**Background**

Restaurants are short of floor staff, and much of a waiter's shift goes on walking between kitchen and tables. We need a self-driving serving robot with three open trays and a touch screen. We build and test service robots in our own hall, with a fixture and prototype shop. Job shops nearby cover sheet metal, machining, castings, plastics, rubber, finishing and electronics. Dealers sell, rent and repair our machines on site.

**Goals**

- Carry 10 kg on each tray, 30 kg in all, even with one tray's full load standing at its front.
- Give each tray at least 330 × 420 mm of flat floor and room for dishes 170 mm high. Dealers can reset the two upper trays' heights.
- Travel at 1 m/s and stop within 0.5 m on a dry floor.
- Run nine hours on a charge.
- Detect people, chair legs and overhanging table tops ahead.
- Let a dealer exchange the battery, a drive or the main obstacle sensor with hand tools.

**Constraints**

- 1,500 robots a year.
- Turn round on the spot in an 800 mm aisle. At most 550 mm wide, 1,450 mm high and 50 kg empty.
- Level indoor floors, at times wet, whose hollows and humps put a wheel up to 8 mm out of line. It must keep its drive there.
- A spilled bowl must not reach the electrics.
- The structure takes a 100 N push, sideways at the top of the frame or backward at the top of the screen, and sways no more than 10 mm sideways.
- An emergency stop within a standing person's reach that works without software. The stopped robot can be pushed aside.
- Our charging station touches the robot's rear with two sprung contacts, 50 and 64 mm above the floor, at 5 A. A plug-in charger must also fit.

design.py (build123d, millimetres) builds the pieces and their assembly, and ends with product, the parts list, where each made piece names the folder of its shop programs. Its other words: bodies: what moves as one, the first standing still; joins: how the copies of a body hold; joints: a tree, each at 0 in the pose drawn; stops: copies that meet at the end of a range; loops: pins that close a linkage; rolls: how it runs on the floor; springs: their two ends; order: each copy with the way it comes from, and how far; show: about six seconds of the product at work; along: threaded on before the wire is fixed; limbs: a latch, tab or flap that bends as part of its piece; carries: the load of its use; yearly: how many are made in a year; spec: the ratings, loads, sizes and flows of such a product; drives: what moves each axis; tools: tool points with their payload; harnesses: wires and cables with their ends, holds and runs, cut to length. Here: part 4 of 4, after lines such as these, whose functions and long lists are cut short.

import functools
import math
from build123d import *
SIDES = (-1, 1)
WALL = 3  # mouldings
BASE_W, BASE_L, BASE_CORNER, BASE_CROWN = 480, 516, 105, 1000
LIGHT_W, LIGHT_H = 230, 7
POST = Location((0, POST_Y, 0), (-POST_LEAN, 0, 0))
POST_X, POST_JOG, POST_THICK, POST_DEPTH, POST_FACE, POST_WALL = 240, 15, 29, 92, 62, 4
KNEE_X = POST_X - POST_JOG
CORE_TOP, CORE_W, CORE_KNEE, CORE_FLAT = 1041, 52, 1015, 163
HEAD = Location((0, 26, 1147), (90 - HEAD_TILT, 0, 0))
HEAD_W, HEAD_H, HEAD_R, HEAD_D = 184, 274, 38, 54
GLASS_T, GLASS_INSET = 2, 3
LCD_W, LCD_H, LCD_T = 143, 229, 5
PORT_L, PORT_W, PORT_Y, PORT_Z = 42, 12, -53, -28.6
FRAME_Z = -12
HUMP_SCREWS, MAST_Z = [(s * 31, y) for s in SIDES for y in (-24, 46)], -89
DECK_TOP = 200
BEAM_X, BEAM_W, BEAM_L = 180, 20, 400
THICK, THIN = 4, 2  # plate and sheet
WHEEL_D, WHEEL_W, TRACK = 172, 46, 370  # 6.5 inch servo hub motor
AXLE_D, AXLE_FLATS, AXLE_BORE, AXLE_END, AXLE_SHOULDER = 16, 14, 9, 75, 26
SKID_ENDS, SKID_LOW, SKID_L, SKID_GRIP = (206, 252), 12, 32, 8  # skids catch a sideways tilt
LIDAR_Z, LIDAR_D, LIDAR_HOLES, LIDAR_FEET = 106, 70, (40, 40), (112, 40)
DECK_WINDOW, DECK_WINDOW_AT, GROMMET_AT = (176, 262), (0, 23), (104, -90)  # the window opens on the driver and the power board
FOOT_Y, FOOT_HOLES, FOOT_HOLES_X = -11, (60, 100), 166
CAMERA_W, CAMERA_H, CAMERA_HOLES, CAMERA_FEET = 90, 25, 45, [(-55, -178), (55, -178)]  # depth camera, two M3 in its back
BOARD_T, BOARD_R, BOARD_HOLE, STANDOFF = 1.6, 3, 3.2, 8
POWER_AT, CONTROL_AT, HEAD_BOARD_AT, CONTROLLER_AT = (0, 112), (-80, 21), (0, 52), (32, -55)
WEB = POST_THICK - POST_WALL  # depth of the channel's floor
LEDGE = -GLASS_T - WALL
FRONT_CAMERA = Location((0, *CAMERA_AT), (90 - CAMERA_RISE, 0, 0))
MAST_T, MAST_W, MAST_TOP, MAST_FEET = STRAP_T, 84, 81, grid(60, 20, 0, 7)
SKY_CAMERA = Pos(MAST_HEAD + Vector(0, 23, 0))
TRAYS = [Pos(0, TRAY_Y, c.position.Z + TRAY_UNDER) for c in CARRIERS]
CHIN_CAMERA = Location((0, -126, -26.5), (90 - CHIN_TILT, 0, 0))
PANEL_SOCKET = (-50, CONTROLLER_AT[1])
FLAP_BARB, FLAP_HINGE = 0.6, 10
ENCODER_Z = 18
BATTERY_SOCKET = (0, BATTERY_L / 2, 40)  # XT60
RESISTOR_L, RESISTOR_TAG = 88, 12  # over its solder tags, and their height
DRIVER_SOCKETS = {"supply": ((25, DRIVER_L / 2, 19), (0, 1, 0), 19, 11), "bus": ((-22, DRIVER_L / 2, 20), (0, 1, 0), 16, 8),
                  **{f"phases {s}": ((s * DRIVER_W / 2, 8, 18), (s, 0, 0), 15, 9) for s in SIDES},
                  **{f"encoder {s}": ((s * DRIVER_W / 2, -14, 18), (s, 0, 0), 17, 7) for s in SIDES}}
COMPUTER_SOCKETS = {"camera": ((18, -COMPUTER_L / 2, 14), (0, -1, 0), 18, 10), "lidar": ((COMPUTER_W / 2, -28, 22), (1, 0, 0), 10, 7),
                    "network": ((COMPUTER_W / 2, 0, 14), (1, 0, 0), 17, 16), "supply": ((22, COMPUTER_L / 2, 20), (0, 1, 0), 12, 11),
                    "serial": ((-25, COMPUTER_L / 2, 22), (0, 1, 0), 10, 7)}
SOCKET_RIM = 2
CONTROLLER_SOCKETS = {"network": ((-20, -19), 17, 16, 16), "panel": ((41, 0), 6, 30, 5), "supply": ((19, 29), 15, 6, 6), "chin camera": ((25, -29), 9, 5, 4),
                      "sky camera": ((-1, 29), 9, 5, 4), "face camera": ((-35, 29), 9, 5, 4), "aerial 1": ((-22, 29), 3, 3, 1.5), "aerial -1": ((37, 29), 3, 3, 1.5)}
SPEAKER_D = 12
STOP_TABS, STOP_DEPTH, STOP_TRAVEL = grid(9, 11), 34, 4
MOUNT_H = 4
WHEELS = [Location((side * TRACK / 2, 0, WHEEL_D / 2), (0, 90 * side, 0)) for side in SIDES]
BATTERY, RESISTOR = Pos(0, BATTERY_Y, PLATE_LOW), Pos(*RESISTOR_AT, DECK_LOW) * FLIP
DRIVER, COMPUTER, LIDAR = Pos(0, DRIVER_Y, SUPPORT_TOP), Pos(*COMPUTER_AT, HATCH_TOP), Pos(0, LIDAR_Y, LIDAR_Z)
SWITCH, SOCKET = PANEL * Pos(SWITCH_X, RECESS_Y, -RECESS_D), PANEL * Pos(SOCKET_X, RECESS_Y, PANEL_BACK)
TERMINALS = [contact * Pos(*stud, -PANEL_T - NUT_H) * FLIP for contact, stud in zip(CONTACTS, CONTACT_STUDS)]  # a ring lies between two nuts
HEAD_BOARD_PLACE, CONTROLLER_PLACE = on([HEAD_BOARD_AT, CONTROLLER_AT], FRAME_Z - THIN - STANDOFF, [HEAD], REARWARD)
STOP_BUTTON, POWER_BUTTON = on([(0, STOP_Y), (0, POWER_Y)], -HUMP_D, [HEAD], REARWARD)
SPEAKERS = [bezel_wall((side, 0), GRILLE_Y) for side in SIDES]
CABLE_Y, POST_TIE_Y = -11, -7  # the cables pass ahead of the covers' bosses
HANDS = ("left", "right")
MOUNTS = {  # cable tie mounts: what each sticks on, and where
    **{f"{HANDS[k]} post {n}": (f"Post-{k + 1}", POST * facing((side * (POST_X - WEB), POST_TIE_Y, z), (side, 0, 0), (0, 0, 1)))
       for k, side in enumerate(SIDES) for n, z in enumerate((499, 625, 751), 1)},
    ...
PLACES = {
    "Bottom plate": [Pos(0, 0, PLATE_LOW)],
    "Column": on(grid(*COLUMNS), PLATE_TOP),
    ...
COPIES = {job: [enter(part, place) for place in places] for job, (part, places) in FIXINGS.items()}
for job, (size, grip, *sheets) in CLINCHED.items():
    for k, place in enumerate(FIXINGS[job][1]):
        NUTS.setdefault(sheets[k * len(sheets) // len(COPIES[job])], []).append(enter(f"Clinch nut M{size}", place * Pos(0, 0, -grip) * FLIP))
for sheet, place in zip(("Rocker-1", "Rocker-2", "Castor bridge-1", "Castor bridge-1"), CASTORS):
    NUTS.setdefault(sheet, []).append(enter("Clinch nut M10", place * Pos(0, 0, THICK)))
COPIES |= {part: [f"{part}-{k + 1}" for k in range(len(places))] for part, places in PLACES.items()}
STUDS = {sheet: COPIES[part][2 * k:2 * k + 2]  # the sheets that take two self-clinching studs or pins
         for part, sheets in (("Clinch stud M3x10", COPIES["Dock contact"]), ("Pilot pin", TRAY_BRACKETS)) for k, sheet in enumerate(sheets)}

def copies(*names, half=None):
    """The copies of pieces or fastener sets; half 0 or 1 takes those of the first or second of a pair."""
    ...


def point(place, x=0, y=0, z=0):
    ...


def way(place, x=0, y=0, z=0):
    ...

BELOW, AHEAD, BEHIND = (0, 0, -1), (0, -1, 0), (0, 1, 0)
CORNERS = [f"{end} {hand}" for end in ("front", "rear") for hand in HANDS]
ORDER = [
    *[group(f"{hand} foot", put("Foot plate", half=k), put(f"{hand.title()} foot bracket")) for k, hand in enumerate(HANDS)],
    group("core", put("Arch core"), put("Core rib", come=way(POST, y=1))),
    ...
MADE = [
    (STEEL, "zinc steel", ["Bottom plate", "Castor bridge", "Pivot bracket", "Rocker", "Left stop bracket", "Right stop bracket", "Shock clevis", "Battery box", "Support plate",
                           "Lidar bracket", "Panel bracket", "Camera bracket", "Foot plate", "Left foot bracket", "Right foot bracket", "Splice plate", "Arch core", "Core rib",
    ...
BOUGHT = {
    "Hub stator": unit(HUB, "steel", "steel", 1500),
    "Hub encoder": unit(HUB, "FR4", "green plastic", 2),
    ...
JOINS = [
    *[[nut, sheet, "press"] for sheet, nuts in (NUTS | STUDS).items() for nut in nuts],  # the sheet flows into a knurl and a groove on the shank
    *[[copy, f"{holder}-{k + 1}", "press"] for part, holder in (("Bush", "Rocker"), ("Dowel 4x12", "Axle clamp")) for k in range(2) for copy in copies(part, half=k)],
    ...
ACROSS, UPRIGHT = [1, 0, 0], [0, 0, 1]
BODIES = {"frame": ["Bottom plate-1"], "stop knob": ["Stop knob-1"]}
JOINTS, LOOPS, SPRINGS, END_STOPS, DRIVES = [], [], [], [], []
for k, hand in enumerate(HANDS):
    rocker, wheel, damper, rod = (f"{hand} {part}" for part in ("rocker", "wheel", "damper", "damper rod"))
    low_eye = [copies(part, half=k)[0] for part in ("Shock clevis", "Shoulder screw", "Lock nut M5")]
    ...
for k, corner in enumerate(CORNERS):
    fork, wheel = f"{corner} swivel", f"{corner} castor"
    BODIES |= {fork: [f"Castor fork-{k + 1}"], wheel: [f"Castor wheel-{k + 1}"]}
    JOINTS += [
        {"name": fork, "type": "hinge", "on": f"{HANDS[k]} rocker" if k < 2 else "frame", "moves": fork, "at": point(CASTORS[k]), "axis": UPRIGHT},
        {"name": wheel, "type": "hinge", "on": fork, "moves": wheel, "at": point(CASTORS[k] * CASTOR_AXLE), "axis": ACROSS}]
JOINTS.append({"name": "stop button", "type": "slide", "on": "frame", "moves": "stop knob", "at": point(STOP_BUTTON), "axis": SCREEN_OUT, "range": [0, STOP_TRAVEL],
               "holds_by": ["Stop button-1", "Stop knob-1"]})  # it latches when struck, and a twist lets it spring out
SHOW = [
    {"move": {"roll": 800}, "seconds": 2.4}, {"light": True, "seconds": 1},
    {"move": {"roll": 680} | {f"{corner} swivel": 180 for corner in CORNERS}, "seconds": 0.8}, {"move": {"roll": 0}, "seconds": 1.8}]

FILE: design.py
LOADS = [  # a full load at a tray's front edge, and a firm push on the arch and on the screen
    {"on": "Tray-2", "newtons": 100, "way": BELOW, "at": point(TRAYS[1], 0, -BEAM_L / 2)},
    {"on": "Arch cover-1", "newtons": 100, "way": ACROSS, "at": point(POST, -KNEE_X, 0, CORE_KNEE)},
    {"on": "Bezel-1", "newtons": 100, "way": BEHIND, "at": point(HEAD, 0, HEAD_H / 2 - 2)}]


# Wiring

def plug(copy, place, by, at, out, row=(1, 0, 0), **more):
    """A harness end on a bought unit, given in that unit's frame."""
    return {"on": copy, "by": by, "at": point(place, *at), "out": way(place, *out), "row": way(place, *row), **more}


def case_plug(copy, place, socket, by):
    at, out, *_ = socket
    return plug(copy, place, by, Vector(at) + Vector(out) * SOCKET_RIM, out, (0, 1, 0) if out[0] else (1, 0, 0))


def on_driver(socket, by):
    return case_plug("Motor driver-1", DRIVER, DRIVER_SOCKETS[socket], by)


def on_computer(socket, by):
    return case_plug("Computer-1", COMPUTER, COMPUTER_SOCKETS[socket], by)


def on_controller(socket, by, **more):
    (x, y), _, _, height = CONTROLLER_SOCKETS[socket]
    return plug("Display controller-1", CONTROLLER_PLACE, by, (x, y, BOARD_T + height), (0, 0, 1), **more)


def on_board(name, ref, **more):
    return {"board": f"{name} board-1", "ref": ref, **more}


def in_head(*points):
    return [point(HEAD, *p) for p in points]


def loom(name, after, a, b, via, size, *wires, cover="twisted", holds=None):
    """Wires from pin to pin between two ends; each is net, colour, amps."""
    return {"name": name, "after": after, "ends": {"a": a, "b": b}, "holds": holds or {}, "runs": [{"via": ["a", *via, "b"]} | ({"cover": cover} if cover else {})],
            "wires": [[net, f"a.{pin}", f"b.{pin}", f"{size} {colour}", amps] for pin, (net, colour, amps) in enumerate(wires, 1)]}


def cable(name, after, a, b, via, kind, holds=None, **more):
    return {"name": name, "after": after, "ends": {"a": a, "b": b}, "holds": holds or {}, "runs": [["a", *via, "b"]], "cables": [{"kind": kind, "from": "a", "to": "b", **more}]}


def ties(d, *names):
    """Cable ties round a bundle of diameter d, on the mounts of those names."""
    return {name: {"tie": copy, "at": point(place, z=MOUNT_H + d / 2 + 0.1), "along": way(place, x=1)}
            for copy, (name, (_, place)) in zip(COPIES["Tie mount"], MOUNTS.items()) if name in names}


def up_the_post(k, d):
    """The way and the ties of a cable from the deck, up a post and over the arch. It is tied to the foot before the shell goes on."""
    side, lay = SIDES[k], POST_X - WEB + MOUNT_H + d / 2 + 3
    foot, low, middle, high, arch = names = [f"{HANDS[k]} {place}" for place in ("foot", "post 1", "post 2", "post 3", "arch")]
    at = lambda x, z: point(POST, side * x, CABLE_Y, z)
    via = [foot, 336, [side * 196, FOOT_Y, 211], [side * 213, FOOT_Y - 2, 228], at(213, 270), at(211, 335), at(lay, 420), low, 128, middle, 128, high,
           375, at(lay, 850), at(219, 900), at(213, 940), at(212, 1005), at(190, 1035), at(160, 1049), arch]
    holds = ties(d, *names)
    holds[foot]["after"] = "@hatch"
    return via, holds


def motor_leads(k):
    """Both leave through the hollow axle, where the motor's maker has sealed them in, with slack for the rocker."""
    # the phase leads come from the windings, and are drawn from the axle's mouth
    side, hand, z = SIDES[k], HANDS[k], WHEEL_D / 2
    phases = [(f"{hand} {net}", colour, 8) for net, colour in zip("UVW", ("yellow", "green", "blue"))]
    signals = [(f"{hand} encoder {net}", colour, 0.05) for net, colour in zip(("5 V", "0 V", "A", "B", "index", "angle"), ("red", "black", "white", "grey", "orange", "violet"))]
    return [
        loom(f"{hand.title()} motor", "Motor driver-1", plug(f"Hub stator-{k + 1}", WHEELS[k], "lead", (0, 2.8, -AXLE_END), INWARD), on_driver(f"phases {side}", "MR30"),
             [110, [side * 86, 2, z + 3], [side * 80, -22, 125]], "AWG16 silicone", *phases, cover="sleeve"),
        loom(f"{hand.title()} encoder", "Motor driver-1", plug(f"Hub encoder-{k + 1}", WHEELS[k], "lead", (0, -2, ENCODER_Z), INWARD, pitch=0.8),
             on_driver(f"encoder {side}", "JST PH 6") | {"fitted_in_place": True},
             [88, "seal", 130, [side * 88, -14, z + 2], [side * 78, -48, 124]], "AWG28 flex", *signals, cover="sleeve",
             holds={"seal": {"by": "glue", "on": f"Hub stator-{k + 1}", "at": point(WHEELS[k], 0, -2.9, 4 - AXLE_END), "along": ACROSS}})]


def usb(name):
    return [(f"{name} {net}", colour, amps) for net, colour, amps in (("5 V", "red", 0.4), ("D-", "white", 0.01), ("D+", "green", 0.01), ("0 V", "black", 0.4))]


# Rails                                                         Loads and their cables
#   25.9 V  battery, 25 A fuse, 16 A rated                      power board, by the battery lead; charged at 5 A through the service panel
#   25.9 V  two relays in series, 15.4 A rated, 30 A peak       motor driver, by the driver supply; each hub motor (8 A) and its encoder by the motor's own leads
#   12 V    second converter, main switch, 2.5 A fuse, 1.4 A    computer; from it, at 5 V, the lidar and the front camera
#   12 V    first converter, main switch, 2.5 A fuse, 1.8 A     relay coils, control board and light bar; head board and display controller by the head supply in the left post
#   5 V     head board, 0.6 A; display controller, 0.7 A        amplifier and speakers; chin, face and ceiling cameras
# The power button starts both converters, and the control board keeps them on until it has shut the robot down.
# The first relay charges the driver through 10 ohm; the second bridges that once the control board reads the driver's voltage, which also tells of a welded contact.
# The control board reads both charging inputs, and keeps the relays open while a charger is on the socket.
# One contact of the stop button tells the control board. The other opens RUN, the driver's own stop input, which brakes at 1.5 m/s2; 0.7 s later a timer drops
# both relays and lays the brake resistor across the driver. There is no friction brake: the stopped robot is pushed aside by hand, and is for level floors.
HEAD_CABLE_D, NETWORK_D = 5.6, 3.8
LEFT_WAY, LEFT_TIES = up_the_post(0, HEAD_CABLE_D)
RIGHT_WAY, RIGHT_TIES = up_the_post(1, NETWORK_D)
INWARD = (0, 0, -1)
HARNESSES = [
    *motor_leads(0), *motor_leads(1),
    loom("Battery lead", "Power board-1", plug("Battery-1", BATTERY, "XT60", Vector(BATTERY_SOCKET) + Vector(0, 3, 0), BEHIND, keyed="sockets on the battery"), on_board("Power", "J1", keyed="pins on the board"),
         [250, [6, 165, 66], [30, 206, 96], [44, 196, 150], [44, 172, 176]], "AWG12 silicone", ("GND", "black", 16), ("VBAT", "red", 16), cover="braid"),  # its loop lets the battery down
    {"name": "Brake resistor", "after": "@deck",
     "ends": {"board": on_board("Power", "J6"),
              **{tag: plug("Brake resistor-1", RESISTOR, "solder", (0, end * RESISTOR_L / 2, RESISTOR_TAG), (-1, 0, 0), BEHIND) for tag, end in (("near", 1), ("far", -1))}},
     "holds": {"fork": {"at": [70, 126, 182], "along": ACROSS}},
     "runs": [{"via": ["board", 100, "fork"], "cover": "sleeve"}, ["fork", 60, "near"], ["fork", 110, [90, 165, 180], "far"]],
     "wires": [["BRAKE", "board.1", "near.1", "AWG16 silicone orange", 7.5], ["GND", "board.3", "far.1", "AWG16 silicone black", 7.5]]},
    loom("Driver supply", "Power board-1", on_board("Power", "J2", keyed="sockets on the board"), on_driver("supply", "XT60"),
         [95, [31, 72, 174], [26, 54, 146]], "AWG12 silicone", ("GND", "black", 15.4), ("VMOT", "red", 15.4), cover=None),

    {"name": "Service panel", "after": "@service panel",
     "ends": {"board": on_board("Power", "J3"),
              "switch": plug("Main switch-1", SWITCH, "spade 4.8", (3.5, 0, -20), INWARD, pitch=7),
              "socket": plug("Charge socket-1", SOCKET, "solder", (0, 0, -12), INWARD, pitch=7.6),
              **{f"dock {k + 1}": plug(STUDS[f"Dock contact-{k + 1}"][k], place, "ring M3", (0, 0, 0), (-SIDES[k], 0, 0), UPRIGHT) for k, place in enumerate(TERMINALS)}},
     "holds": {"fork": {"at": [-8, 186, 120], "along": UPRIGHT}},
     "runs": [{"via": ["board", 95, [-12, 169, 170], "fork"], "cover": "ties"}, ["fork", 50, "switch"], ["fork", 70, "socket"], ["fork", 100, "dock 1"], ["fork", 105, "dock 2"]],
     "wires": [["GND", "board.1", "socket.1", "AWG18 black", 5], ["GND", "board.2", "dock 2.1", "AWG18 black", 5],
               ["VSW", "board.3", "switch.1", "AWG20 orange", 1.7], ["VLOGIC", "board.4", "switch.2", "AWG20 yellow", 1.7],
               ["CHARGE", "board.5", "socket.2", "AWG18 red", 5], ["DOCK", "board.6", "dock 1.1", "AWG18 red", 5]]},
    loom("Board link", "@hatch", on_board("Power", "J5"), on_board("Control", "J1"), [105, [-10, 114, 196], "link tie", 110, [-78, 98, 220], [-75, 72, 242]], "AWG22",
         ("+12V", "red", 1.6), ("GND", "black", 1.6), ("VSENSE", "yellow", 0.01), ("DOCKED", "green", 0.01), ("RELAY", "blue", 0.01), ("RUN", "white", 0.01),
         ("BYPASS", "violet", 0.01), ("BUS", "orange", 0.01), ("HOLD", "brown", 0.01), ("BUTTON", "grey", 0.01), cover="braid", holds=ties(6.6, "link tie")),
    loom("Computer supply", "@hatch", on_board("Power", "J4"), on_computer("supply", "JST VH 2"), [135, [12, 96, 198], [38, 68, 220]], "AWG20",
         ("+12V_PC", "red", 1.4), ("GND", "black", 1.4)),
    loom("CAN", "@hatch", on_board("Control", "J3"), on_driver("bus", "JST XH 4"), [75, [-50, 44, 236], [-40, 44, 218], "bus tie", 130, [-30, 84, 190], [-24, 70, 158], [-22, 48, 141]], "AWG24",
         ("CANH", "yellow", 0.05), ("CANL", "green", 0.05), ("GND", "black", 0.05), ("RUN", "white", 0.01), holds=ties(3.3, "bus tie")),
    loom("Serial", "@hatch", on_board("Control", "J4"), on_computer("serial", "JST PH 3"), [105, [-50, 32, 248], [-28, 50, 244], [-10, 54, 226]], "AWG26",
         ("TX", "white", 0.01), ("RX", "green", 0.01), ("GND", "black", 0.01)),
    loom("Light bar", "Light strip-1", plug("Light strip-1", PLACES["Light strip"][0], "lead", (-40, BASE_L / 2 - 13.8, LIGHT_H / 2), AHEAD), on_board("Control", "J5"),
         [275, [-40, 205, 160], [-32, 150, 184], [-36, 136, 212], [-94, 110, 232]], "AWG24", ("+12V", "red", 0.17), ("LIGHT", "black", 0.17)),
    loom("Lidar", "Motor driver-1", plug("Lidar-1", LIDAR, "JST PH 4", (0, LIDAR_D / 2 + SOCKET_RIM, 12), BEHIND), on_computer("lidar", "JST PH 4") | {"after": "@hatch"},
         [125, [-4, -144, 116], [30, -130, 126], "lidar tie", 180, [97, -86, 158], [*GROMMET_AT, DECK_TOP], [102, -62, 224], [94, -40, 223]], "AWG26",
         ("lidar 5 V", "red", 0.4), ("lidar TX", "yellow", 0.01), ("lidar RX", "green", 0.01), ("lidar 0 V", "black", 0.4), cover="sleeve", holds=ties(2.9, "lidar tie")),
    cable("Front camera", "@front camera", plug("Depth camera-1", FRONT_CAMERA, "USB-C", (CAMERA_W / 2, 0, -CAMERA_H / 2), ACROSS, UPRIGHT), on_computer("camera", "USB-A"),
          [140, [92, -186, 211], [60, -152, 210], "camera tie", 42], "USB cable", ties(4, "camera tie"), d=4, amps=0.4),
    cable("Head supply", "@arch", on_board("Control", "J2", after="@hatch"), on_board("Head", "J1"), [49, *LEFT_WAY, 215, *in_head((-60, -72, -76), (-50, -20, -68), (-30, 18, -62))],
          "5x0.34 cable", LEFT_TIES, d=HEAD_CABLE_D,
          cores=[[net, str(pin), str(pin), colour, amps] for pin, (net, colour, amps) in
                 enumerate((("+12V", "brown", 1.4), ("GND", "blue", 1.4), ("RUN", "white", 0.02), ("STOP", "black", 0.01), ("BUTTON", "grey", 0.01)), 1)]),
    cable("Network", "@arch", on_computer("network", "RJ45"), on_controller("network", "RJ45"), [75, *RIGHT_WAY, 118, *in_head((75, -80, -100))],
          "Cat6", RIGHT_TIES, d=NETWORK_D),
    loom("Stop button", "Panel nut-3", plug("Stop button-1", STOP_BUTTON, "solder", (0, 0, -STOP_DEPTH), INWARD,
                                            pins={str(pin): point(STOP_BUTTON, x, y, -STOP_DEPTH) for pin, (x, y) in enumerate(STOP_TABS, 1)}),
         on_board("Head", "J5"), [125, *in_head((14, -14, -68), (20, 16, -56))], "AWG24", ("+12V", "red", 0.02), ("RUN", "white", 0.02), ("STOP", "yellow", 0.01), ("GND", "black", 0.01)),
    loom("Power button", "Panel nut-3", plug("Power button-1", POWER_BUTTON, "solder", (0, 0, -33), INWARD, pitch=8), on_board("Head", "J6"),
         [125, *in_head((-18, 48, -72), (-32, 74, -56))], "AWG26", ("BUTTON", "blue", 0.01), ("GND", "black", 0.01)),
    loom("Ceiling camera", "Panel nut-3", plug("Ceiling camera-1", SKY_CAMERA, "lead", (0, -13, 8), AHEAD), on_controller("sky camera", "JST GH 4"),
         [55, *in_head((10, 88, -74)), "tape", 150, *in_head((50, 36, -66), (42, -12, -50))], "AWG28", *usb("ceiling camera"),
         holds={"tape": {"by": "tape", "on": "Screen bracket-1", "at": point(HEAD, 20, 61, MAST_Z + MAST_T + 1.1), "along": way(HEAD, 1, -1)}}),
    loom("Controller supply", "Head board-1", on_board("Head", "J2"), on_controller("supply", "JST PH 5"), [75, *in_head((18, 2, -45))], "AWG24",
         ("+12V", "red", 1), ("GND", "black", 1), ("AUDIO_L", "white", 0.01), ("AUDIO_R", "yellow", 0.01), ("GND", "grey", 0.01), cover=None),
    loom("Chin camera", "Head board-1", plug("Depth camera-2", HEAD * CHIN_CAMERA, "lead", (-CAMERA_W / 2, 0, -CAMERA_H / 2), (-1, 0, 0), UPRIGHT), on_controller("chin camera", "JST GH 4"),
         [110, *in_head((-58, -104, -34), (-30, -88, -43), (0, -84, -42))], "AWG28", *usb("chin camera")),
    loom("Face camera", "@electronics", plug("Face camera-1", PLACES["Face camera"][0], "lead", (0, 0, LEDGE - WALL), INWARD), on_controller("face camera", "JST GH 4", keyed="by length"),
         [110, *in_head((62, 100, -20)), "tape", 65], "AWG28", *usb("face camera"),
         holds={"tape": {"by": "tape", "on": "Display frame-1", "at": point(HEAD, 66, 20, FRAME_Z - THIN - 1.1), "along": way(HEAD, y=1)}}),
    cable("Display", "@electronics", plug("Display panel-1", HEAD, "FFC 40", (*PANEL_SOCKET, -GLASS_T - LCD_T), INWARD, BEHIND),
          plug("Display controller-1", CONTROLLER_PLACE, "FFC 40", (44, 0, BOARD_T + 2.5), ACROSS, BEHIND), [55, *in_head((-44, CONTROLLER_AT[1], -23))], "FFC 40-way 0.5 pitch"),
    *[loom(f"{hand.title()} speaker", "@electronics", plug(f"Speaker-{k + 1}", SPEAKERS[k], "lead", (0, 0, -SPEAKER_D), INWARD), on_board("Head", f"J{k + 3}", keyed="by length"),
           [70, *in_head((SIDES[k] * 60, 46, -38), (SIDES[k] * 44, 54, -46))], "AWG26", (f"{hand.upper()}+", "red", 0.4), (f"{hand.upper()}-", "black", 0.4)) for k, hand in enumerate(HANDS)],
    *[cable(f"{hand.title()} aerial", "@electronics", plug(f"Aerial-{k + 1}", PLACES["Aerial"][k], "lead", (SIDES[k] * 16, 0, -0.6), INWARD),
            on_controller(f"aerial {SIDES[k]}", "U.FL", exit=way(HEAD, y=1)), [95, *in_head((SIDES[k] * 48, 100, -20)), "tape", (90, 70)[k]], "coax",
            {"tape": {"by": "tape", "on": "Display frame-1", "at": point(HEAD, SIDES[k] * 54, 40, FRAME_Z - THIN - 0.7), "along": way(HEAD, y=1)}}, d=1.1)
      for k, hand in enumerate(HANDS)],
]

product = {
    "name": "Three-tray restaurant serving robot",
    "yearly": 1500,
    "pieces": {name: {"folder": name.lower().replace(" ", "_"), "material": material, "finish": finish} for material, finish, names in MADE for name in names} | BOUGHT,
    "bodies": BODIES,
    "joins": JOINS,
    "joints": JOINTS,
    "loops": LOOPS,
    "limbs": [{"name": "port flap", "of": "Port flap-1", "box": [[-PORT_L, -PORT_W, -WALL], [FLAP_HINGE, PORT_W, WALL + 1]],
               "at": point(*PLACES["Port flap"], FLAP_HINGE, 0, WALL), "axis": way(*PLACES["Port flap"], y=1), "range": [0, 100]}],
    "springs": SPRINGS,
    "stops": END_STOPS,
    "drives": DRIVES,
    # it also steers and turns on the spot, by running its two wheels at different speeds
    "rolls": {"along": AHEAD, "wheels": [[f"{hand} wheel", f"Tyre-{k + 1}"] for k, hand in enumerate(HANDS)] + [[f"{c} castor", f"Castor wheel-{k + 1}"] for k, c in enumerate(CORNERS)]},
    "tools": [{"on": copy, "at": point(place), "payload_kg": 10} for copy, place in zip(copies("Bottom tray", "Tray"), PLACES["Bottom tray"] + TRAYS)],
    "carries": [{"on": [copy], "newtons": 100} for copy in copies("Bottom tray", "Tray")],
    "harnesses": HARNESSES,
    "order": ORDER,
    "show": SHOW,
    "spec": {"size": [2 * SKID_ENDS[1], None, 1280], "grams": 49000, "volts": 25.9, "run_hours": 9, "loads": LOADS},
}
